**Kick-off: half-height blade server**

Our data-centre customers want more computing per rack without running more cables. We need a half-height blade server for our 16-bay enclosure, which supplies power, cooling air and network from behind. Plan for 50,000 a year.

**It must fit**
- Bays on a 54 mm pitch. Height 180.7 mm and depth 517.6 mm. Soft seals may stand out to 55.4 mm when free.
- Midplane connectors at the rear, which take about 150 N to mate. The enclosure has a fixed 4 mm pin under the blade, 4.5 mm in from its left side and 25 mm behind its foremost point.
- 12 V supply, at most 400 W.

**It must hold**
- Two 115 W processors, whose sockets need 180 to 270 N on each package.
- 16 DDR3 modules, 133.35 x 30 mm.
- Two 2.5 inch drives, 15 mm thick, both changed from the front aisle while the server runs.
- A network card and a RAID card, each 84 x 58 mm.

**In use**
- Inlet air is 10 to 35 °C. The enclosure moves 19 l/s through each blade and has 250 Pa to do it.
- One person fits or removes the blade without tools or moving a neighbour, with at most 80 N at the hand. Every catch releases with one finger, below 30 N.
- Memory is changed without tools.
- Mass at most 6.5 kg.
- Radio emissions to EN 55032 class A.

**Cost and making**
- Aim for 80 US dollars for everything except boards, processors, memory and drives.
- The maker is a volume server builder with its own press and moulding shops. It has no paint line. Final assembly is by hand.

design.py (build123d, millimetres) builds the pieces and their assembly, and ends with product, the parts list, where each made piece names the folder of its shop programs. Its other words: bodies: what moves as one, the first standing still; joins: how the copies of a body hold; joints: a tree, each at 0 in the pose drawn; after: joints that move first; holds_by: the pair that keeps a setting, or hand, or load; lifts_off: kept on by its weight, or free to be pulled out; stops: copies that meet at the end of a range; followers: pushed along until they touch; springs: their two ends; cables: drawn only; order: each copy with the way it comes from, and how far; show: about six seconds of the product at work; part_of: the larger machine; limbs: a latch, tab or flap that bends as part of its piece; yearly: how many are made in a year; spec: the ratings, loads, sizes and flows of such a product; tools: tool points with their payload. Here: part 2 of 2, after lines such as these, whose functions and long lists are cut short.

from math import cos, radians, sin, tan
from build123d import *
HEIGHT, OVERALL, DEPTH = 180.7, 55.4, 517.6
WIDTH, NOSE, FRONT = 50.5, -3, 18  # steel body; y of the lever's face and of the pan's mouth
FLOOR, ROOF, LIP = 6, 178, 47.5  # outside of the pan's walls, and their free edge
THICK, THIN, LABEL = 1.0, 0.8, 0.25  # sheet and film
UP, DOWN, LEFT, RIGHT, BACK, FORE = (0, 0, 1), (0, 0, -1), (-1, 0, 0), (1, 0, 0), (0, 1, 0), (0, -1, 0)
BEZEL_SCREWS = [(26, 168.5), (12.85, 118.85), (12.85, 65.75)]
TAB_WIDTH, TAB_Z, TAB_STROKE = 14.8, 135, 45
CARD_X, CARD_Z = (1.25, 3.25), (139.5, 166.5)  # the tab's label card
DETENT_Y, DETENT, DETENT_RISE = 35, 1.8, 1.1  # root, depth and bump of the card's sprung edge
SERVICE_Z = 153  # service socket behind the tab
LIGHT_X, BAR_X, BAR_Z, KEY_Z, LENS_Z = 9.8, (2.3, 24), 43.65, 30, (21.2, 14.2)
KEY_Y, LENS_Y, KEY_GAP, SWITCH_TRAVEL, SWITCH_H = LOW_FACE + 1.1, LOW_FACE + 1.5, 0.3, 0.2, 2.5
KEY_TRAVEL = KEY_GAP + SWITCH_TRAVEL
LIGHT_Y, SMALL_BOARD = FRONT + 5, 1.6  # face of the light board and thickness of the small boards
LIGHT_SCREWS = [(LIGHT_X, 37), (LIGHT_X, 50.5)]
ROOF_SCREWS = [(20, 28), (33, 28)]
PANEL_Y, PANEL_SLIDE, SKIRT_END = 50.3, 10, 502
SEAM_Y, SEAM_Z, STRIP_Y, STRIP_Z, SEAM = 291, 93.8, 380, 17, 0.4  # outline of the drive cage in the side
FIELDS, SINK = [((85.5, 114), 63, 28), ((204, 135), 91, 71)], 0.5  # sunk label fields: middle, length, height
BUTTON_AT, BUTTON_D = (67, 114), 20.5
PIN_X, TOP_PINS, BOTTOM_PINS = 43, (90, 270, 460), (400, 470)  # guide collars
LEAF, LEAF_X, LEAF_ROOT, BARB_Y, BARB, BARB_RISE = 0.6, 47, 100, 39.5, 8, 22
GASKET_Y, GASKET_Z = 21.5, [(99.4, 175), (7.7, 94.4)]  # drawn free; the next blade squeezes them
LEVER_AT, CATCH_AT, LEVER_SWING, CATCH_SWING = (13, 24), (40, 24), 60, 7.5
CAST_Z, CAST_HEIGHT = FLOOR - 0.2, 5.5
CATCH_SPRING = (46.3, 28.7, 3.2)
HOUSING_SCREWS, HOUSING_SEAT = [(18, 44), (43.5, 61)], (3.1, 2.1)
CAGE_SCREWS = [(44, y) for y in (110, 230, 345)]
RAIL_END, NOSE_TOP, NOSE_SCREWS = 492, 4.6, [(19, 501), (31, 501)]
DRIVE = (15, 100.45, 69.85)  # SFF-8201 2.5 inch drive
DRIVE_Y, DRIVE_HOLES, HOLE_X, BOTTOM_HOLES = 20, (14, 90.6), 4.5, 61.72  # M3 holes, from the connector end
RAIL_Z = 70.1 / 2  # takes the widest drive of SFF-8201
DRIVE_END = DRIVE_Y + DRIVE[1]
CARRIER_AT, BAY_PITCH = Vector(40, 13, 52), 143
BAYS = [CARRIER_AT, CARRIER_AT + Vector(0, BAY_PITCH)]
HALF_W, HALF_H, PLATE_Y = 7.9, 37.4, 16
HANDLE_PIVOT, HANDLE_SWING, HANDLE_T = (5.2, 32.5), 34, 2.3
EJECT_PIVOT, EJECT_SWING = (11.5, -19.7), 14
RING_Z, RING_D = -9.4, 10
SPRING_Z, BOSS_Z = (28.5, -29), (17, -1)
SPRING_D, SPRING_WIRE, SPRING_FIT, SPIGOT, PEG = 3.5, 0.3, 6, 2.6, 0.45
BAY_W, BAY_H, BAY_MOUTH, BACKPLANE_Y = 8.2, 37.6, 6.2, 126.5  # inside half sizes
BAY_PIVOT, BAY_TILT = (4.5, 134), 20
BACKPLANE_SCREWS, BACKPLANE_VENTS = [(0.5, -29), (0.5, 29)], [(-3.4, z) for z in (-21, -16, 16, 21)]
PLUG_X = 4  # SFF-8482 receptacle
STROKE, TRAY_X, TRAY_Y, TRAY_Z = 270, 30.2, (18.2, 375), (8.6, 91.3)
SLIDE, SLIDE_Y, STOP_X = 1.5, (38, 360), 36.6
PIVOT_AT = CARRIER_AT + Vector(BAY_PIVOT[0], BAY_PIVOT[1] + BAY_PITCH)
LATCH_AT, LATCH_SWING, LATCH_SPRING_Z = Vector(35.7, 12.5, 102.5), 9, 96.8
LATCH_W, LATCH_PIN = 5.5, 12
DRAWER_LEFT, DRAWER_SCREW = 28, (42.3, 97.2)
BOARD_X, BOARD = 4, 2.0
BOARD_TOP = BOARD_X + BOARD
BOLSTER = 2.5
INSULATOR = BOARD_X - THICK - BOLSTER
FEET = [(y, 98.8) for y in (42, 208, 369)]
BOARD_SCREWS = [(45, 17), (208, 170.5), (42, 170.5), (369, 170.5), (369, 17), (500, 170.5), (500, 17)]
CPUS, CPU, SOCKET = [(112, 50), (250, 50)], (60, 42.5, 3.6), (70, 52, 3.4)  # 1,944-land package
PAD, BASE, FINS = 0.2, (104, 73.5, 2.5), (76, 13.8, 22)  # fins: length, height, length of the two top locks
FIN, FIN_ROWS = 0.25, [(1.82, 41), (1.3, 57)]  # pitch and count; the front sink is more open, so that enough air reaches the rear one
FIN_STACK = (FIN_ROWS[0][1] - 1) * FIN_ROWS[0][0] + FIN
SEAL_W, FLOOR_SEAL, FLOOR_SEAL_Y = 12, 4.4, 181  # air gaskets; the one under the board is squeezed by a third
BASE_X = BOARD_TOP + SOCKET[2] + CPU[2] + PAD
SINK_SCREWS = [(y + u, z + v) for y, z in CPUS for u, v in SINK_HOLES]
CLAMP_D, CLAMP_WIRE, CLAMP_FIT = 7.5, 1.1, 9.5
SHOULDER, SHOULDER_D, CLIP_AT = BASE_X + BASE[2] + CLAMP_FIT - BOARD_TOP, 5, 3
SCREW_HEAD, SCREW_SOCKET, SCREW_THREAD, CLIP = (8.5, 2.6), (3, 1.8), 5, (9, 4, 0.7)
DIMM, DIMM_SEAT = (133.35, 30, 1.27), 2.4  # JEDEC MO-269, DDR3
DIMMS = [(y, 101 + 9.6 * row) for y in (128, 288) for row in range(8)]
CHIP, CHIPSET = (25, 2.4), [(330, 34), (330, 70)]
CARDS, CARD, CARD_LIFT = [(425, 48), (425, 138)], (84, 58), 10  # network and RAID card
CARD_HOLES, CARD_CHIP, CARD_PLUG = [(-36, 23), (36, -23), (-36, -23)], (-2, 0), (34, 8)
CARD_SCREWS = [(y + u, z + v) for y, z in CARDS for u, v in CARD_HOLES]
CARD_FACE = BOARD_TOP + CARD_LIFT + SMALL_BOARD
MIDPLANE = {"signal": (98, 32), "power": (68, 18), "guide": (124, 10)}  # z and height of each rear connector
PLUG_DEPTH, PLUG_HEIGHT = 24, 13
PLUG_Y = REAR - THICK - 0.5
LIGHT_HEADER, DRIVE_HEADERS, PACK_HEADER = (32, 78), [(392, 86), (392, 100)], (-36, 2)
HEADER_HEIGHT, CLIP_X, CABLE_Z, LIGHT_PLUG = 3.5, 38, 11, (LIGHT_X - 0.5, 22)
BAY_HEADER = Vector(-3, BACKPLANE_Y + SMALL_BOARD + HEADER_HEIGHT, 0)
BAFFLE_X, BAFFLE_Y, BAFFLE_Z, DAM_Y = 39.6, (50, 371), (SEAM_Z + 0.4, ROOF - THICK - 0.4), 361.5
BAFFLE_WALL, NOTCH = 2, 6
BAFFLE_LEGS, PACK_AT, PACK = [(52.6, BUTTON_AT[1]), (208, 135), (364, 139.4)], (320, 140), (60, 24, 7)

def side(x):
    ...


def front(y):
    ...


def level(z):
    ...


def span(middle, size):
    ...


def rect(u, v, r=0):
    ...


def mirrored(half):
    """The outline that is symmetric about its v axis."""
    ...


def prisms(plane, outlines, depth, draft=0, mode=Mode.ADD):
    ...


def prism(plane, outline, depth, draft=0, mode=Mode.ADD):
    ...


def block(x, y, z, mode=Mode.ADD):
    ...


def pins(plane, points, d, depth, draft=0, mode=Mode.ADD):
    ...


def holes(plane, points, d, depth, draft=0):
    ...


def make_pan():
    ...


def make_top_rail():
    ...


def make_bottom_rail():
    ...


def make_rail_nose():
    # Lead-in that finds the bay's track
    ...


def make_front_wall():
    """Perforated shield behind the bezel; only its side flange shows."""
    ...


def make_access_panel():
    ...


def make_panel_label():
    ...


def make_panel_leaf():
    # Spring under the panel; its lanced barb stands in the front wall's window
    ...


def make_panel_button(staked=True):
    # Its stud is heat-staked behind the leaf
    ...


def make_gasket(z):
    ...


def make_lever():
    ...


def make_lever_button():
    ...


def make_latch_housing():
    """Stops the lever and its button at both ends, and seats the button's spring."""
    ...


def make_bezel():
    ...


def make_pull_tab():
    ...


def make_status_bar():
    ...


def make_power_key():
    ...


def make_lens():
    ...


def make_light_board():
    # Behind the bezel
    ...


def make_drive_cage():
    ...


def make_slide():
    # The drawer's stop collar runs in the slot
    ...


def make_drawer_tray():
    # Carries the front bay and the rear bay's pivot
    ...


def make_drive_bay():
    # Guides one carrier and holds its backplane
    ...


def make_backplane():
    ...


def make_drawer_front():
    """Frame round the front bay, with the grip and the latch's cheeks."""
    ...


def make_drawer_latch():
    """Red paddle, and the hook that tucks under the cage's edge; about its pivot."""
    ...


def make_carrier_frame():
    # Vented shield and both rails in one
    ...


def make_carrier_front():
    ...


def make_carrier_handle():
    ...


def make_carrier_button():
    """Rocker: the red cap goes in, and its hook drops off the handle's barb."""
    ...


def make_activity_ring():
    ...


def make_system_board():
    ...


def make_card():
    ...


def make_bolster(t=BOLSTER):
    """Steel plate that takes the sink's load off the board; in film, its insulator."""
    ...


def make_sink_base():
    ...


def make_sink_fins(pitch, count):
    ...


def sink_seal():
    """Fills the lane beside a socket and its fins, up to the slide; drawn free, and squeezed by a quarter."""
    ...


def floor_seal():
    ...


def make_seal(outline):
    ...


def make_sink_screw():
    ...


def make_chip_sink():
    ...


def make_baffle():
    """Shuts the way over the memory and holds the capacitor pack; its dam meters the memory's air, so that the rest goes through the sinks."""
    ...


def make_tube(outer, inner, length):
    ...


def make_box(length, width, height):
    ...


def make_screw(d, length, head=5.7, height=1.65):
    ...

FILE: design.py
def make_rivet(grip):
    with BuildPart() as rivet:
        pins(Plane.XY, [(0, 0)], 2.5, -grip)
        pins(Plane.XY, [(0, 0)], 4.4, 1.5, 35)
        pins(level(-grip), [(0, 0)], 4.4, -1.5, 35)
    return rivet.part


def make_spacer():
    with BuildPart() as spacer:
        with BuildSketch():
            RegularPolygon(2.5, 6, major_radius=False)
        extrude(amount=CARD_LIFT)
        pins(Plane.XY, [(0, 0)], 3, -5)
        holes(level(CARD_LIFT), [(0, 0)], 3, -6)
    return spacer.part

def make_cable_clip():
    with BuildPart() as clip:
        block(span(0, 11), span(0, 10), (0, 3.6))
        block(span(0, 9), span(0, 10), (0.6, 2.6), Mode.SUBTRACT)
    return clip.part


def make_drive():
    w, _, h = DRIVE
    with BuildPart() as drive:
        block(span(0, w), (DRIVE_Y, DRIVE_END), span(0, h))
        for way in (1, -1):
            holes(level(way * h / 2), [(HOLE_X, DRIVE_END - back) for back in DRIVE_HOLES], 3, -way * 4.5)
            holes(side(w / 2), [(DRIVE_END - back, way * BOTTOM_HOLES / 2) for back in DRIVE_HOLES], 3, -2.5)
        block(span(PLUG_X, 5.6), (DRIVE_END - 5, DRIVE_END), (-21.5, 21.5), Mode.SUBTRACT)
        block(span(PLUG_X, 1.2), (DRIVE_END - 5, DRIVE_END - 0.5), (-17, 17))
    return drive.part


def make_drive_receptacle():
    with BuildPart() as plug:
        block(span(PLUG_X, 5.2), (DRIVE_END - 5, BACKPLANE_Y), (-21.2, 21.2))
        chamfer(plug.faces().sort_by(Axis.Y)[0].edges(), 1)
        block(span(PLUG_X, 1.5), (DRIVE_END - 5, DRIVE_END), (-17.3, 17.3), Mode.SUBTRACT)
    return plug.part


def make_cpu_socket():
    with BuildPart() as socket:
        block(span(0, SOCKET[0]), span(0, SOCKET[1]), (0, SOCKET[2] + 2))
        block(span(0, CPU[0] + 0.2), span(0, CPU[1] + 0.2), (SOCKET[2], SOCKET[2] + 2), Mode.SUBTRACT)
    return socket.part


def make_dimm():
    length, height, t = DIMM
    with BuildPart() as dimm:
        prism(front(t / 2), mirrored([(length / 2, 0), (length / 2, 16), (length / 2 - 2.3, 16), (length / 2 - 2.3, 19), (length / 2, 19), (length / 2, height)]), t)
        prism(front(t / 2), rect(span(-12, 1.5), (0, 4)), t, mode=Mode.SUBTRACT)
        prisms(front(1.8), [rect(span(n * 13.5, 10.5), (11, 24)) for n in range(-4, 5)], 3.6)
    return dimm.part


def make_dimm_socket():
    length, _, t = DIMM
    end, top = length / 2, DIMM_SEAT + 16
    with BuildPart() as socket:
        prism(front(3.1), mirrored([(end + 6, 0), (end + 6, top + 5), (end + 1, top + 5), (end - 0.6, top + 1), (end - 0.6, top), (end + 0.1, top), (end + 0.1, 6)]), 6.2)
        block(span(0, length + 0.2), span(0, t), (DIMM_SEAT, 6), Mode.SUBTRACT)
        block(span(-12, 1.3), span(0, t), (0, 6))
    return socket.part


def make_midplane_plug(kind):
    """A receptacle on the board's rear edge, with a funnel for the midplane's part."""
    height = MIDPLANE[kind][1]
    mouths = {"signal": [(0, height - 4)], "power": [(-4.5, 3), (4.5, 3)], "guide": [(0, 5)]}[kind]
    with BuildPart() as plug:
        block((-PLUG_DEPTH, 0), span(0, height), (0, PLUG_HEIGHT))
        for v, size in mouths:
            tall = size if kind == "guide" else PLUG_HEIGHT - 4
            prism(side(0), rect(span(v, size), span(PLUG_HEIGHT / 2, tall)), -12, mode=Mode.SUBTRACT)
            prism(side(0), rect(span(v, size + 3), span(PLUG_HEIGHT / 2, tall + 3)), -1.5, 45, Mode.SUBTRACT)
    return plug.part


def at(x, y, z, way=(0, 0, 1)):
    return Location(Plane((x, y, z), z_dir=way))


def on_board(x, point):
    return side(x).location * Pos(*point)


def names(piece, *numbers):
    return [f"{piece}-{n}" for n in numbers]


def every(piece, count):
    return names(piece, *range(1, count + 1))


if __name__ == "__main__":
    bays = [Location(origin) for origin in BAYS]
    short, long, tapper = make_screw(3, 4), make_screw(3, 5), make_screw(2.9, 9.5, 5.5, 2.4)
    cap, stub, small_tapper = make_screw(3, 6), make_screw(3, 3), make_screw(2.2, 6.5, 4.2, 1.8)
    post, tall_post, spacer = make_tube(4.2, 3, BOARD_X), make_tube(4.2, 3, 5), make_spacer()
    spring, clamp_spring = make_tube(SPRING_D, SPRING_D - 2 * SPRING_WIRE, SPRING_FIT), make_tube(CLAMP_D, CLAMP_D - 2 * CLAMP_WIRE, CLAMP_FIT)
    slide, bay, backplane, receptacle, rivet = make_slide(), make_drive_bay(), make_backplane(), make_drive_receptacle(), make_rivet(2 * THIN + 0.1)
    frame, body, handle, button, ring, drive = make_carrier_frame(), make_carrier_front(), make_carrier_handle(), make_carrier_button(), make_activity_ring(), make_drive()
    pin, lens, card, dimm, dimm_socket = make_tube(2, 0, 14), make_lens(), make_card(), make_dimm(), make_dimm_socket()
    bolster, insulator = make_bolster(), make_bolster(INSULATOR)
    socket, cpu, pad, base, seal = make_cpu_socket(), make_box(*CPU), make_box(CPU[0] - 6, CPU[1] - 4, PAD), make_sink_base(), make_seal(sink_seal())
    sink_screw, clip, chip, chip_sink = make_sink_screw(), make_tube(*CLIP), make_box(CHIP[0], CHIP[0], CHIP[1]), make_chip_sink()
    chips = [on_board(BOARD_TOP, p) for p in CHIPSET] + [on_board(CARD_FACE, p) * Pos(*CARD_CHIP) for p in CARDS]
    fin_seats = [Location(Plane((BASE_X + BASE[2], y - FINS[0] / 2, z + FIN_STACK / 2), x_dir=BACK, z_dir=DOWN)) for y, z in CPUS]
    assembly = Compound(children=[
        Location() * make_pan(),  # Pan-1
        Location() * make_top_rail(),  # Top rail-1
        Location() * make_bottom_rail(),  # Bottom rail-1
        Location() * make_rail_nose(),  # Rail nose-1
        Location() * make_front_wall(),  # Front wall-1
        Location() * make_access_panel(),  # Access panel-1
        on_board(WIDTH - SINK, FIELDS[0][0]) * make_panel_label(),  # Panel label-1
        Location() * make_panel_leaf(),  # Panel leaf-1
        on_board(LEAF_X + LEAF / 2, BUTTON_AT) * make_panel_button(),  # Panel button-1
        Pos(WIDTH, GASKET_Y, GASKET_Z[0][0]) * make_gasket(GASKET_Z[0]),  # Upper gasket-1
        Pos(WIDTH, GASKET_Y, GASKET_Z[1][0]) * make_gasket(GASKET_Z[1]),  # Lower gasket-1
        Pos(*LEVER_AT, CAST_Z) * make_lever(),  # Release lever-1
        Pos(*CATCH_AT, CAST_Z) * make_lever_button(),  # Lever button-1
        Location() * make_latch_housing(),  # Latch housing-1
        Location() * make_bezel(),  # Bezel-1
        Location() * make_pull_tab(),  # Pull tab-1
        Pos(0, 0, BAR_Z) * make_status_bar(),  # Status bar-1
        Pos(LIGHT_X, KEY_Y, KEY_Z) * make_power_key(),  # Power key-1
        Pos(LIGHT_X, LENS_Y, LENS_Z[0]) * lens,  # Identity lens-1
        Pos(LIGHT_X, LENS_Y, LENS_Z[1]) * lens,  # Network lens-1
        front(LIGHT_Y + SMALL_BOARD).location * make_light_board(),  # Light board-1
        front(LIGHT_Y).location * Pos(LIGHT_X, KEY_Z) * (make_box(4.2, 3.2, 1.8) - Pos(0, 0, 0.6) * make_tube(2.2, 0, 2)),  # Power switch-1
        front(LIGHT_Y - 0.6 - SWITCH_TRAVEL).location * Pos(LIGHT_X, KEY_Z) * make_tube(2, 0, SWITCH_H - 0.6 - SWITCH_TRAVEL),  # Switch plunger-1
        Location() * make_drive_cage(),  # Drive cage-1
        Pos(0, sum(SLIDE_Y) / 2, FLOOR + THICK) * slide,  # Slide-1
        Pos(0, sum(SLIDE_Y) / 2, SEAM_Z - THIN) * Rot(X=180) * slide,  # Slide-2
        Location() * make_drawer_tray(),  # Drawer tray-1
        Pos(CLIP_X, TRAY_Y[1] - 7, TRAY_Z[0] + THIN) * make_cable_clip(),  # Cable clip-1
        Location() * make_drawer_front(),  # Drawer front-1
        Pos(LATCH_AT) * make_drawer_latch(),  # Drawer latch-1
        at(LATCH_AT.X - LATCH_PIN / 2, LATCH_AT.Y, LATCH_AT.Z, RIGHT) * make_tube(2, 0, LATCH_PIN),  # Latch pin-1
        *[place * bay for place in bays],  # Drive bay
        *[at(PIVOT_AT.X, PIVOT_AT.Y, PIVOT_AT.Z + z) * rivet for z in (BAY_H + 2 * THIN + 0.1, -BAY_H)],  # Bay rivet
        *[place * front(BACKPLANE_Y + SMALL_BOARD).location * backplane for place in bays],  # Backplane
        *[place * receptacle for place in bays],  # Drive receptacle
        *[place * frame for place in bays],  # Carrier frame
        *[place * body for place in bays],  # Carrier front
        *[place * handle for place in bays],  # Carrier handle
        *[place * button for place in bays],  # Carrier button
        *[place * front(0).location * Pos(0, RING_Z) * ring for place in bays],  # Activity ring
        *[place * at(-7, *p, RIGHT) * pin for place in bays for p in (HANDLE_PIVOT, EJECT_PIVOT)],  # Carrier pin
        *[place * drive for place in bays],  # Drive
        *[place * at(0, PLATE_Y - SPRING_FIT, z, BACK) * spring for place in bays for z in SPRING_Z],  # Return spring

        at(LATCH_AT.X, TRAY_Y[0] - SPRING_FIT, LATCH_SPRING_Z, BACK) * spring,  # Return spring-5
        at(*CATCH_SPRING, BACK) * spring,  # Return spring-6
        side(BOARD_X).location * make_system_board(),  # System board-1
        *[on_board(THICK, p) * bolster for p in CPUS],  # Bolster
        *[on_board(THICK + BOLSTER, p) * insulator for p in CPUS],  # Bolster insulator
        *[on_board(BOARD_TOP, p) * socket for p in CPUS],  # Processor socket
        *[on_board(BOARD_TOP + SOCKET[2], p) * cpu for p in CPUS],  # Processor
        *[on_board(BASE_X - PAD, p) * pad for p in CPUS],  # Thermal pad
        *[on_board(BASE_X, p) * base for p in CPUS],  # Sink base
        fin_seats[0] * make_sink_fins(*FIN_ROWS[0]),  # Front fins-1
        fin_seats[1] * make_sink_fins(*FIN_ROWS[1]),  # Rear fins-1
        *[Pos(0, y, z) * Rot(X=way * 90) * seal for y, z in CPUS for way in (-1, 1)],  # Sink gasket
        front(FLOOR_SEAL_Y).location * make_seal(floor_seal()),  # Board gasket-1
        *[on_board(BOARD_TOP, p) * sink_screw for p in SINK_SCREWS],  # Sink screw
        *[on_board(BASE_X + BASE[2], p) * clamp_spring for p in SINK_SCREWS],  # Sink spring
        *[on_board(BOARD_TOP + CLIP_AT, p) * clip for p in SINK_SCREWS],  # Sink clip
        *[on_board(BOARD_TOP, p) * dimm_socket for p in DIMMS],  # Memory socket
        *[on_board(BOARD_TOP + DIMM_SEAT, p) * dimm for p in DIMMS],  # Memory module
        on_board(CARD_FACE - SMALL_BOARD, CARDS[0]) * card,  # Network card-1
        on_board(CARD_FACE - SMALL_BOARD, CARDS[1]) * card,  # RAID card-1
        *[place * chip for place in chips[:2]],  # Chipset
        chips[2] * chip,  # Network chip-1
        chips[3] * chip,  # RAID chip-1
        *[place * Pos(0, 0, CHIP[1]) * chip_sink for place in chips],  # Chip sink
        on_board(BOARD_TOP, (PLUG_Y, MIDPLANE["signal"][0])) * make_midplane_plug("signal"),  # Signal connector-1
        on_board(BOARD_TOP, (PLUG_Y, MIDPLANE["power"][0])) * make_midplane_plug("power"),  # Power connector-1
        on_board(BOARD_TOP, (PLUG_Y, MIDPLANE["guide"][0])) * make_midplane_plug("guide"),  # Guide socket-1
        side(BAFFLE_X).location * make_baffle(),  # Baffle-1
        on_board(BAFFLE_X + BAFFLE_WALL, PACK_AT) * make_box(*PACK),  # Capacitor pack-1
        *[on_board(0, p) * post for p in FEET + BOARD_SCREWS + SINK_SCREWS + CARD_SCREWS],  # Board standoff
        *[at(*p, FLOOR + THICK, DOWN) * tall_post for p in (LEVER_AT, CATCH_AT)],  # Post
        *[at(x, FRONT, z, BACK) * tall_post for x, z in LIGHT_SCREWS],  # Post
        *[on_board(BOARD_TOP, p) * spacer for p in CARD_SCREWS],  # Card spacer
        *[on_board(BOARD_TOP + THIN, p) * cap for p in FEET],  # Foot screw
        *[on_board(BOARD_TOP, p) * long for p in BOARD_SCREWS],  # Board screw
        *[on_board(CARD_FACE, p) * long for p in CARD_SCREWS],  # Card screw
        *[at(x, LIGHT_Y + SMALL_BOARD, z, BACK) * long for x, z in LIGHT_SCREWS],  # Light board screw
        *[at(*p, FLOOR + THICK - 5, DOWN) * short for p in (LEVER_AT, CATCH_AT)],  # Pivot screw
        *[at(*p, ROOF) * short for p in ROOF_SCREWS],  # Roof screw
        *[at(*p, z, DOWN) * cap for p, z in zip(HOUSING_SCREWS + NOSE_SCREWS, HOUSING_SEAT + HOUSING_SEAT[1:] * 2)],  # Floor screw
        *[at(*p, FLOOR - THIN, DOWN) * stub for p in CAGE_SCREWS],  # Cage screw
        *[place * at(x, BACKPLANE_Y + SMALL_BOARD, z, BACK) * short for place in bays for x, z in BACKPLANE_SCREWS],  # Backplane screw
        *[place * at(HOLE_X, DRIVE_END - back, way * (RAIL_Z + THIN), (0, 0, way)) * short for place in bays for way in (1, -1) for back in DRIVE_HOLES],  # Drive screw
        *[place * at(0, PLATE_Y + THIN, z, BACK) * small_tapper for place in bays for z in BOSS_Z],  # Carrier screw
        *[at(x, FRONT + THICK, z, BACK) * tapper for x, z in BEZEL_SCREWS],  # Bezel screw
        at(DRAWER_SCREW[0], TRAY_Y[0] + THIN, DRAWER_SCREW[1], BACK) * make_screw(2.9, 6.5, 5.5, 2.4),  # Drawer screw-1
    ])


def made(material, finish, *pieces, **more):
    return {piece: {"folder": piece.lower().replace(" ", "_"), "material": material, "finish": finish, **more} for piece in pieces}


def bought(name, finish, material, grams, **more):
    return {"bought": name, "finish": finish, "material": material, "grams": grams, **more}


def thread(male, start, end):
    return {"male": male, "d": 3, "pitch": 0.5, "from": start, "to": end}


def put(copies, way, travel=60):
    return {"put": [copies] if isinstance(copies, str) else copies, "from": way, "travel": travel}


def group(name, *steps):
    return {"group": name, "steps": list(steps)}


def carrier_parts(n):
    return [f"Carrier frame-{n}", f"Carrier front-{n}", f"Drive-{n}", *names("Carrier pin", 2 * n - 1, 2 * n), *names("Carrier screw", 2 * n - 1, 2 * n),
            *names("Drive screw", *range(4 * n - 3, 4 * n + 1)), *names("Return spring", 2 * n - 1, 2 * n)]


def bay_parts(n):
    return [f"Drive bay-{n}", f"Backplane-{n}", f"Drive receptacle-{n}", *names("Backplane screw", 2 * n - 1, 2 * n)]


def carrier_joints(n, bay, after):
    origin, free = BAYS[n - 1], {**after, f"eject {n}": EJECT_SWING}
    return [{"name": f"eject {n}", "type": "hinge", "on": f"carrier {n}", "moves": f"button {n}", "at": origin + Vector(0, *EJECT_PIVOT), "axis": RIGHT, "range": [0, EJECT_SWING]},
            {"name": f"handle {n}", "type": "hinge", "on": f"carrier {n}", "moves": f"handle {n}", "at": origin + Vector(0, *HANDLE_PIVOT), "axis": LEFT, "range": [0, HANDLE_SWING],
             "after": free, "holds_by": [f"Carrier button-{n}", f"Carrier handle-{n}"]},
            {"name": f"carrier {n}", "type": "slide", "on": bay, "moves": f"carrier {n}", "at": origin, "axis": FORE, "range": [0, 120], "comes_out": True,
             "after": {**free, f"handle {n}": HANDLE_SWING}, "holds_by": [f"Carrier handle-{n}", f"Drive bay-{n}"]}]


def spring_between(n, moving, fixed, start):
    return {"copy": f"Return spring-{n}", "from": [moving, start], "to": [fixed, Vector(start) + Vector(0, SPRING_FIT)]}


def cable(d, *stretches):
    """From stretches of a body and its points, each with the way the cable runs there."""
    return {"d": d, "finish": "black rubber", "through": [[body, point, way] for body, *points in stretches for point, way in points]}


def drive_cable(n, *start):
    (y, z), x = DRIVE_HEADERS[n - 1], CLIP_X - 9 + 6 * n
    turns = [(480, CABLE_Z, BACK), (480, 37, FORE), (400, 37, FORE), (400, 62, BACK), (480, 62, BACK), (480, z, FORE), (y + 20, z, FORE)]
    return cable(2, *start, ("drawer", ((x, TRAY_Y[1] - 20, CABLE_Z), BACK), ((x, TRAY_Y[1], CABLE_Z), BACK)),
                 ("chassis", *[((x + 6, u, v), way) for u, v, way in turns], ((BOARD_TOP + HEADER_HEIGHT, y, z), LEFT)))


def bay_steps(n):
    return [put(f"Drive bay-{n}", RIGHT), group(f"backplane {n}", put(f"Backplane-{n}", UP), put(f"Drive receptacle-{n}", FORE)), put(f"@backplane {n}", BACK),
            put(names("Backplane screw", 2 * n - 1, 2 * n), BACK)]


def carrier_steps(n):
    return group(f"carrier {n}", put(f"Carrier front-{n}", UP), group(f"handle {n}", put(f"Carrier handle-{n}", UP), put(f"Activity ring-{n}", BACK)), put(f"Carrier button-{n}", BACK),
                 {"put": [f"@handle {n}"], "path": [[0, 0, 1.8], [0, -30, 0]]}, put(names("Carrier pin", 2 * n - 1, 2 * n), RIGHT), put(names("Return spring", 2 * n - 1, 2 * n), BACK),
                 put(f"Carrier frame-{n}", BACK), put(names("Carrier screw", 2 * n - 1, 2 * n), BACK, 110), put(f"Drive-{n}", RIGHT),
                 put(names("Drive screw", 4 * n - 3, 4 * n - 2), UP), put(names("Drive screw", 4 * n - 1, 4 * n), DOWN))


def sink_steps(n):
    four = range(4 * n - 3, 4 * n + 1)
    return group(f"sink {n}", put(f"Sink base-{n}", RIGHT), put(FIN_COPIES[n - 1], RIGHT), put(f"Thermal pad-{n}", LEFT), put(names("Sink spring", *four), RIGHT),
                 put(names("Sink screw", *four), RIGHT), put(names("Sink clip", *four), UP, 8))


STEEL, LEAF_STEEL, CASE, BLACK, RED = "galvanised steel DX51D", "stainless spring steel 301", "PC-ABS V0", "#2b2b2d plastic", "#d0174b plastic"
STANDOFFS = every("Board standoff", len(FEET + BOARD_SCREWS + SINK_SCREWS + CARD_SCREWS))
SOLDERED = every("Processor socket", 2) + every("Memory socket", len(DIMMS)) + every("Chipset", 2) + ["Signal connector-1", "Power connector-1", "Guide socket-1"]
CHIPS = every("Chipset", 2) + ["Network chip-1", "RAID chip-1"]
FIN_COPIES = ["Front fins-1", "Rear fins-1"]
DRAWER_OUT = {"latch": LATCH_SWING, "drawer": STROKE}

product = {
    "name": "Half-height blade server",
    "yearly": 50000,
    "part_of": "blade enclosure",
    "pieces": {
        **made(STEEL, "zinc steel", "Pan", "Top rail", "Bottom rail", "Front wall", "Access panel", "Drive cage", "Slide", "Drawer tray", "Drive bay", "Carrier frame", "Bolster"),
        **made(LEAF_STEEL, "stainless steel", "Panel leaf", flexible=True),
        **made("zinc", "nickel", "Release lever", "Lever button", "Latch housing"),
        **made(CASE, BLACK, "Bezel", "Pull tab", "Drawer front", "Carrier front", "Baffle"),
        **made("PBT-GF30 V0", BLACK, "Carrier handle"),
        **made(CASE, RED, "Drawer latch", "Carrier button"),
        **made(CASE, "#c9cacc plastic", "Panel button", set=True),
        **made("PA6-GF30 V0", "#55564f plastic", "Rail nose"),
        **made("PC", "#17d83c plastic", "Status bar", "Network lens"),
        **made("PC", "#1d7530 plastic", "Activity ring"),
        **made("PC", "#9aa39c plastic", "Power key"),
        **made("PC", "#747474 plastic", "Panel label"),
        **made("PC", BLACK, "Bolster insulator"),
        **made("PC", "#5c5c5e plastic", "Identity lens", folder="network_lens"),
        **made("foam", "#3c3c3e rubber", "Upper gasket", "Lower gasket"),  # conductive skin
        **made("foam", "#3c3c3e rubber", "Sink gasket", "Board gasket"),
        **made("FR4", "green", "System board", "Light board", "Backplane", "Network card", "RAID card"),
        **made("copper", "copper", "Sink base", "Front fins", "Rear fins"),
        **made("aluminium 6063-T6", "aluminium", "Chip sink"),
        **made("bolt steel 23MnB4", "zinc steel", "Sink screw", threads=[thread(True, [0, 0, 0], [0, 0, -SCREW_THREAD])]),
        **made("spring steel", "steel", "Sink spring"),
        **made("stainless steel 304", "stainless steel", "Return spring"),
        "Processor": bought("16-core processor, 1944 lands, 115 W", "nickel", "copper", 50),
        "Processor socket": bought("land grid socket, 1944 contacts", BLACK, "PPS-GF40", 30),
        "Thermal pad": bought("phase-change thermal pad 0.2 mm 5 W/mK", "grey rubber", "silicone", 1),
        "Memory module": bought("DDR3 registered DIMM 1.5 V 3 W", "#1d5c35 plastic", "FR4", 20),
        "Memory socket": bought("240-contact DIMM socket with end latches", BLACK, "PPS-GF40", 9),
        "Chipset": bought("chipset BGA 25 x 25, 8 W", BLACK, "FR4", 4),
        "Network chip": bought("two-port 10 Gb network controller BGA 25 x 25, 8 W", BLACK, "FR4", 4),
        "RAID chip": bought("SAS RAID controller BGA 25 x 25, 8 W", BLACK, "FR4", 4),
        "Signal connector": bought("midplane signal receptacle, 100 contacts", BLACK, "PPS-GF40", 14),
        "Power connector": bought("midplane power receptacle, two poles, 12 V 45 A", BLACK, "PPS-GF40", 12),
        "Guide socket": bought("midplane guide socket for a 4.8 mm pin", "nickel", "zinc", 14),
        "Capacitor pack": bought("supercapacitor pack 5.4 V 17 F with lead", "#23407a plastic", "PVC", 22),
        "Drive": bought("2.5 inch SAS drive 900 GB 9 W", "aluminium", "aluminium A380", 220,
                        threads=[thread(False, [HOLE_X, DRIVE_END - back, way * DRIVE[2] / 2], [HOLE_X, DRIVE_END - back, way * (DRIVE[2] / 2 - 4.5)]) for way in (1, -1) for back in DRIVE_HOLES]),
        "Drive receptacle": bought("SAS receptacle SFF-8482, vertical", BLACK, "PPS-GF40", 3),
        "Power switch": bought("tactile switch 4.2 x 3.2, 1.6 N", BLACK, "PA6", 0.1),
        "Switch plunger": bought("tactile switch 4.2 x 3.2, 1.6 N", BLACK, "PA6", 0.01),
        "Cable clip": bought("adhesive flat-cable clip 11 x 10", BLACK, "PA6", 0.3),
        "Latch pin": bought("knurled pin 2 x 12", "stainless steel", "stainless steel 304", 0.3),
        "Carrier pin": bought("knurled pin 2 x 14", "stainless steel", "stainless steel 304", 0.35),
        "Card spacer": bought("hexagon spacer M3 x 10, male and female", "nickel", "brass C360", 1.7,
                              threads=[thread(True, [0, 0, 0], [0, 0, -5]), thread(False, [0, 0, CARD_LIFT], [0, 0, CARD_LIFT - 6])]),
        **{piece: {"bought": size} for size, pieces in {  # the bay rivets have a shoulder for the bay to turn on
            "STANDOFF M3x4": ["Board standoff"], "STANDOFF M3x5": ["Post"], "RIVET 2.5x1.7": ["Bay rivet"], "DIN6799 4": ["Sink clip"],
            "TAPPING 2.2x6.5": ["Carrier screw"], "TAPPING 2.9x6.5": ["Drawer screw"], "TAPPING 2.9x9.5": ["Bezel screw"],
            "ISO7380 M3x3": ["Cage screw"], "ISO7380 M3x4": ["Pivot screw", "Roof screw", "Backplane screw", "Drive screw"],
            "ISO7380 M3x5": ["Board screw", "Card screw", "Light board screw"], "ISO7380 M3x6": ["Floor screw", "Foot screw"]}.items() for piece in pieces},
    },
    "bodies": {
        "chassis": ["Pan-1"], "lever": ["Release lever-1"], "lever button": ["Lever button-1"], "tab": ["Pull tab-1"], "key": ["Power key-1"], "plunger": ["Switch plunger-1"],
        "panel": ["Access panel-1", "Panel label-1", "Panel leaf-1", "Panel button-1"],
        "drawer": ["Drawer tray-1", "Drawer front-1", "Drawer screw-1", "Latch pin-1", "Cable clip-1", "Return spring-5", *every("Bay rivet", 2), *bay_parts(1)],
        "latch": ["Drawer latch-1"], "rear bay": bay_parts(2),
        **{f"carrier {n}": carrier_parts(n) for n in (1, 2)},
        **{f"handle {n}": [f"Carrier handle-{n}", f"Activity ring-{n}"] for n in (1, 2)},
        **{f"button {n}": [f"Carrier button-{n}"] for n in (1, 2)},
    },
    "joins": [
        *[[copy, "Pan-1", "weld"] for copy in ("Top rail-1", "Bottom rail-1", "Slide-1")],  # spot welds
        ["Slide-2", "Drive cage-1", "weld"], ["Drive bay-1", "Drawer tray-1", "weld"], ["Panel leaf-1", "Access panel-1", "weld"],  # spot welds
        *[[copy, "Pan-1", "press"] for copy in STANDOFFS + names("Post", 1, 2)], *[[copy, "Front wall-1", "press"] for copy in names("Post", 3, 4)],  # self-clinching
        *[[f"Pivot screw-{n}", f"Post-{n}", "glue"] for n in (1, 2)],  # thread lock
        ["Panel label-1", "Access panel-1", "glue"], ["Upper gasket-1", "Front wall-1", "glue"], ["Lower gasket-1", "Drive cage-1", "glue"],
        ["Panel button-1", "Panel leaf-1", "stake"], ["Drawer front-1", "Drawer tray-1", "snap"], ["Latch pin-1", "Drawer front-1", "press"],
        *[[f"Carrier pin-{n}", f"Carrier front-{(n + 1) // 2}", "press"] for n in range(1, 5)],
        *[join for n in (1, 2) for join in ([f"Activity ring-{n}", f"Carrier handle-{n}", "glue"], [f"Drive receptacle-{n}", f"Backplane-{n}", "solder"],
                                            [FIN_COPIES[n - 1], f"Sink base-{n}", "solder"], [f"Thermal pad-{n}", f"Sink base-{n}", "glue"],  # the pad clings by its own tack
                                            [f"Bolster insulator-{n}", f"Bolster-{n}", "glue"])],
        *[[copy, "System board-1", "solder"] for copy in SOLDERED],
        ["Network chip-1", "Network card-1", "solder"], ["RAID chip-1", "RAID card-1", "solder"], ["Power switch-1", "Light board-1", "solder"],
        *[[f"Chip sink-{n}", chip, "glue"] for n, chip in enumerate(CHIPS, 1)],
        *[[f"Memory module-{n}", f"Memory socket-{n}", "snap"] for n in range(1, len(DIMMS) + 1)],  # the sockets' hinged end latches
        ["Capacitor pack-1", "Baffle-1", "glue"], ["Cable clip-1", "Drawer tray-1", "glue"], ["Board gasket-1", "Pan-1", "glue"],
        *[[copy, "System board-1", "glue"] for copy in every("Sink gasket", 4)],
    ],
    "joints": [
        {"name": "lever button", "type": "hinge", "on": "chassis", "moves": "lever button", "at": [*CATCH_AT, CAST_Z], "axis": UP, "range": [0, CATCH_SWING]},
        {"name": "lever", "type": "hinge", "on": "chassis", "moves": "lever", "at": [*LEVER_AT, CAST_Z], "axis": DOWN, "range": [0, LEVER_SWING],
         "after": {"lever button": CATCH_SWING}, "holds_by": ["Lever button-1", "Release lever-1"]},
        {"name": "tab", "type": "slide", "on": "chassis", "moves": "tab", "at": [CARD_X[0], FRONT, SERVICE_Z], "axis": FORE, "range": [0, TAB_STROKE],
         "after": {"detent": 4.5}, "holds_by": ["Pull tab-1", "Front wall-1"]},  # the pull itself ramps the detent aside
        {"name": "power", "type": "slide", "on": "chassis", "moves": "key", "at": [LIGHT_X, KEY_Y, KEY_Z], "axis": BACK, "range": [0, KEY_TRAVEL]},
        {"name": "switch", "type": "slide", "on": "chassis", "moves": "plunger", "at": [LIGHT_X, LIGHT_Y, KEY_Z], "axis": BACK, "range": [0, SWITCH_TRAVEL]},
        {"name": "panel", "type": "slide", "on": "chassis", "moves": "panel", "at": [PIN_X, TOP_PINS[1], ROOF], "axis": BACK, "range": [0, PANEL_SLIDE], "after": {"panel button": 2.2},
         "holds_by": ["Panel leaf-1", "Front wall-1"], "lifts_off": True},  # slid back, it rests in its open slots with the blade on its side
        {"name": "latch", "type": "hinge", "on": "drawer", "moves": "latch", "at": LATCH_AT, "axis": RIGHT, "range": [0, LATCH_SWING]},
        {"name": "drawer", "type": "slide", "on": "chassis", "moves": "drawer", "at": CARRIER_AT, "axis": FORE, "range": [0, STROKE], "after": {"latch": LATCH_SWING},
         "holds_by": ["Drawer latch-1", "Drive cage-1"]},
        {"name": "tilt", "type": "hinge", "on": "drawer", "moves": "rear bay", "at": PIVOT_AT, "axis": UP, "range": [0, BAY_TILT], "after": DRAWER_OUT, "holds_by": "hand"},
        *carrier_joints(1, "drawer", {}), *carrier_joints(2, "rear bay", {**DRAWER_OUT, "tilt": BAY_TILT}),
    ],
    "limbs": [{"name": "panel button", "of": "Panel leaf-1", "box": [[LEAF_X - 2, 0, BUTTON_AT[1] - 9], [WIDTH + 1, LEAF_ROOT - 1, BUTTON_AT[1] + 9]],
               "at": [LEAF_X + 1.5, LEAF_ROOT - 1, BUTTON_AT[1]], "axis": DOWN, "range": [0, 2.2], "with": ["Panel button-1"]},
              {"name": "detent", "of": "Pull tab-1", "box": [[0, FRONT + 0.5, CARD_Z[0] - 2], [CARD_X[1] + 1, DETENT_Y - 1, CARD_Z[0] + DETENT + 0.3]],
               "at": [CARD_X[0], DETENT_Y - 1, CARD_Z[0] + DETENT / 2], "axis": LEFT, "range": [0, 4.5]}],
    "followers": [{"joint": "switch", "between": ["Switch plunger-1", "Power key-1"], "toward": -1}],

    "stops": [
        *[{"joint": "lever", "at": angle, "between": ["Release lever-1", "Latch housing-1"]} for angle in (0, LEVER_SWING)],
        *[{"joint": "lever button", "at": angle, "between": ["Lever button-1", "Latch housing-1"]} for angle in (0, CATCH_SWING)],
        *[{"joint": "tab", "at": way, "between": ["Pull tab-1", "Front wall-1"]} for way in (0, TAB_STROKE)],
        {"joint": "power", "at": 0, "between": ["Power key-1", "Bezel-1"]}, {"joint": "power", "at": KEY_TRAVEL, "between": ["Power key-1", "Switch plunger-1"]},  # the switch bottoms
        {"joint": "switch", "at": SWITCH_TRAVEL, "between": ["Switch plunger-1", "Power switch-1"]},
        *[{"joint": "panel", "at": way, "between": ["Access panel-1", "Pan-1"]} for way in (0, PANEL_SLIDE)],
        {"joint": "latch", "at": LATCH_SWING, "between": ["Drawer latch-1", "Drawer front-1"]},
        {"joint": "drawer", "at": 0, "between": ["Drawer tray-1", "Drive cage-1"]}, {"joint": "drawer", "at": STROKE, "between": ["Drawer tray-1", "Slide-2"]},
        *[{"joint": "tilt", "at": angle, "between": ["Drive bay-2", "Drawer tray-1"]} for angle in (0, BAY_TILT)],
        *[{"joint": f"eject {n}", "at": angle, "between": [f"Carrier button-{n}", f"Carrier frame-{n}"]} for n in (1, 2) for angle in (0, EJECT_SWING)],
        *[{"joint": f"handle {n}", "at": angle, "between": [f"Carrier handle-{n}", f"Carrier front-{n}"]} for n in (1, 2) for angle in (0, HANDLE_SWING)],
        *[{"joint": f"carrier {n}", "at": 0, "between": [f"Drive-{n}", f"Drive receptacle-{n}"]} for n in (1, 2)],
    ],
    "springs": [
        *[spring_between(2 * n - 1 + k, f"{part} {n}", f"carrier {n}", BAYS[n - 1] + Vector(0, PLATE_Y - SPRING_FIT, SPRING_Z[k])) for n in (1, 2) for k, part in enumerate(("handle", "button"))],
        spring_between(5, "latch", "drawer", (LATCH_AT.X, TRAY_Y[0] - SPRING_FIT, LATCH_SPRING_Z)),
        spring_between(6, "lever button", "chassis", CATCH_SPRING),
    ],
    "cables": [
        drive_cable(1, ("drawer", (BAYS[0] + BAY_HEADER, BACK), ((46, 153, 38), DOWN), ((46, 153, 18), DOWN), ((45, 160, CABLE_Z), BACK), ((35, 200, CABLE_Z), BACK))),
        drive_cable(2, ("rear bay", (BAYS[1] + BAY_HEADER, BACK))),
        cable(2, ("chassis", ((LIGHT_PLUG[0], LIGHT_Y + SMALL_BOARD + HEADER_HEIGHT, LIGHT_PLUG[1]), BACK), ((20, 38, 50), UP), ((BOARD_TOP + HEADER_HEIGHT, *LIGHT_HEADER), LEFT))),
        cable(2, ("chassis", ((46, PACK_AT[0] + PACK[0] / 2, PACK_AT[1]), BACK), ((46, 374, PACK_AT[1]), BACK),
                  ((CARD_FACE + HEADER_HEIGHT, CARDS[1][0] + PACK_HEADER[0], CARDS[1][1] + PACK_HEADER[1]), LEFT))),
    ],
    "order": [
        put("Pan-1", UP), put("Top rail-1", UP), put("Bottom rail-1", DOWN), {"put": ["Slide-1"], "path": [[0, 0, 3], [30, 0, 0]]}, put(STANDOFFS, LEFT), put(names("Post", 1, 2), UP, 10),
        put("Rail nose-1", DOWN), put(names("Floor screw", 3, 4), DOWN), put(every("Bolster", 2), RIGHT), put(every("Bolster insulator", 2), RIGHT),
        put("Board gasket-1", FORE, 200),
        group("board", put("System board-1", RIGHT), put(SOLDERED, RIGHT), put(names("Chip sink", 1, 2), RIGHT)), {"put": ["@board"], "path": [[2, 0, 0], [0, -520, 0]]},
        put(every("Board screw", len(BOARD_SCREWS)), RIGHT), put(every("Card spacer", 6), RIGHT),
        *[group(name, put(f"{name} card-1", RIGHT), put(f"{name} chip-1", RIGHT), put(f"Chip sink-{n}", RIGHT)) for n, name in ((3, "Network"), (4, "RAID"))],
        put("@Network", RIGHT), put("@RAID", RIGHT), put(every("Card screw", 6), RIGHT),
        {"put": names("Sink gasket", 1, 3), "path": [[0, 45, 0], [0, 0, 8], [50, 0, 0]]}, put(names("Sink gasket", 2, 4), RIGHT),
        put(every("Processor", 2), RIGHT), sink_steps(1), sink_steps(2), put("@sink 1", RIGHT), put("@sink 2", RIGHT), put(every("Memory module", len(DIMMS)), RIGHT),
        carrier_steps(1), carrier_steps(2),
        group("drawer", put("Drawer tray-1", UP), *bay_steps(1), group("rear", *bay_steps(2), put("@carrier 2", FORE, 130)), put("@rear", RIGHT),
              put("Bay rivet-1", UP), put("Bay rivet-2", UP, 10), put("Drawer front-1", FORE), put("Drawer screw-1", BACK, 20), put("Cable clip-1", UP, 10)),
        group("cage", put("Drive cage-1", UP), put("Slide-2", LEFT), {"put": ["@drawer"], "path": [[0, -12, 0], [0, 0, -1.2], [0, -400, 0]]},
              put("Return spring-5", UP), put("Drawer latch-1", (0, 0.45, 0.9), 30), put("Latch pin-1", RIGHT)),
        put("@cage", RIGHT), put(every("Foot screw", len(FEET)), RIGHT), put(every("Cage screw", 3), DOWN),
        group("lights", put("Light board-1", UP), put(["Power switch-1", "Switch plunger-1"], FORE)),
        group("front", put("Front wall-1", UP), put(names("Post", 3, 4), FORE),
              group("bezel", put("Bezel-1", UP), put(["Status bar-1", "Power key-1", "Identity lens-1", "Network lens-1"], BACK)), put("@bezel", FORE),
              put(every("Bezel screw", 3), BACK), put("@lights", BACK), put(every("Light board screw", 2), BACK), put("Pull tab-1", LEFT)),
        put("@front", FORE, 90), put(every("Roof screw", 2), UP),
        put("Latch housing-1", DOWN), put(names("Floor screw", 1, 2), DOWN), put("Return spring-6", FORE), put("Lever button-1", DOWN), put("Release lever-1", DOWN),
        put(every("Pivot screw", 2), DOWN), put("Baffle-1", RIGHT), put("Capacitor pack-1", RIGHT),
        group("panel", put("Access panel-1", UP), group("catch", put("Panel leaf-1", UP), put("Panel button-1", RIGHT)), put("@catch", LEFT), put("Panel label-1", RIGHT)),
        {"put": ["@panel"], "path": [[0, PANEL_SLIDE, 0], [30, 0, 0]]}, put(["Upper gasket-1", "Lower gasket-1"], RIGHT), put("@carrier 1", FORE, 130),  # carriers go in with the handle open
    ],
    "show": [
        {"move": {"power": KEY_TRAVEL}, "seconds": 0.3}, {"light": True, "move": {"power": 0}, "seconds": 0.4},
        {"move": {"latch": LATCH_SWING}, "seconds": 0.3}, {"move": {"drawer": STROKE}, "seconds": 1}, {"move": {"tilt": BAY_TILT}, "seconds": 0.5},
        {"move": {"eject 2": EJECT_SWING}, "seconds": 0.2}, {"move": {"handle 2": HANDLE_SWING}, "seconds": 0.4}, {"move": {"carrier 2": 90}, "seconds": 0.7},
        {"move": {"carrier 2": 0}, "seconds": 0.5}, {"move": {"handle 2": 0}, "seconds": 0.3}, {"move": {"eject 2": 0, "tilt": 0}, "seconds": 0.4}, {"move": {"drawer": 0}, "seconds": 0.8},
        {"move": {"latch": 0, "lever button": CATCH_SWING}, "seconds": 0.3}, {"move": {"lever": LEVER_SWING}, "seconds": 0.7},
    ],
    "spec": {
        "size": [OVERALL, DEPTH, HEIGHT], "grams": 5400, "volts": 12, "watts": 360,
        "mates": [["Drive-1", "drive 2.5"], ["Carrier frame-1", "drive 2.5 bay"]],
        "swap": {"pull": FORE, "grip": "Release lever-1", "release": "lever button", "tools": False},
        "air": {"in": FORE, "watts": 360, "rise": 16, "inlet": 35, "m_s": 3},
    },
}
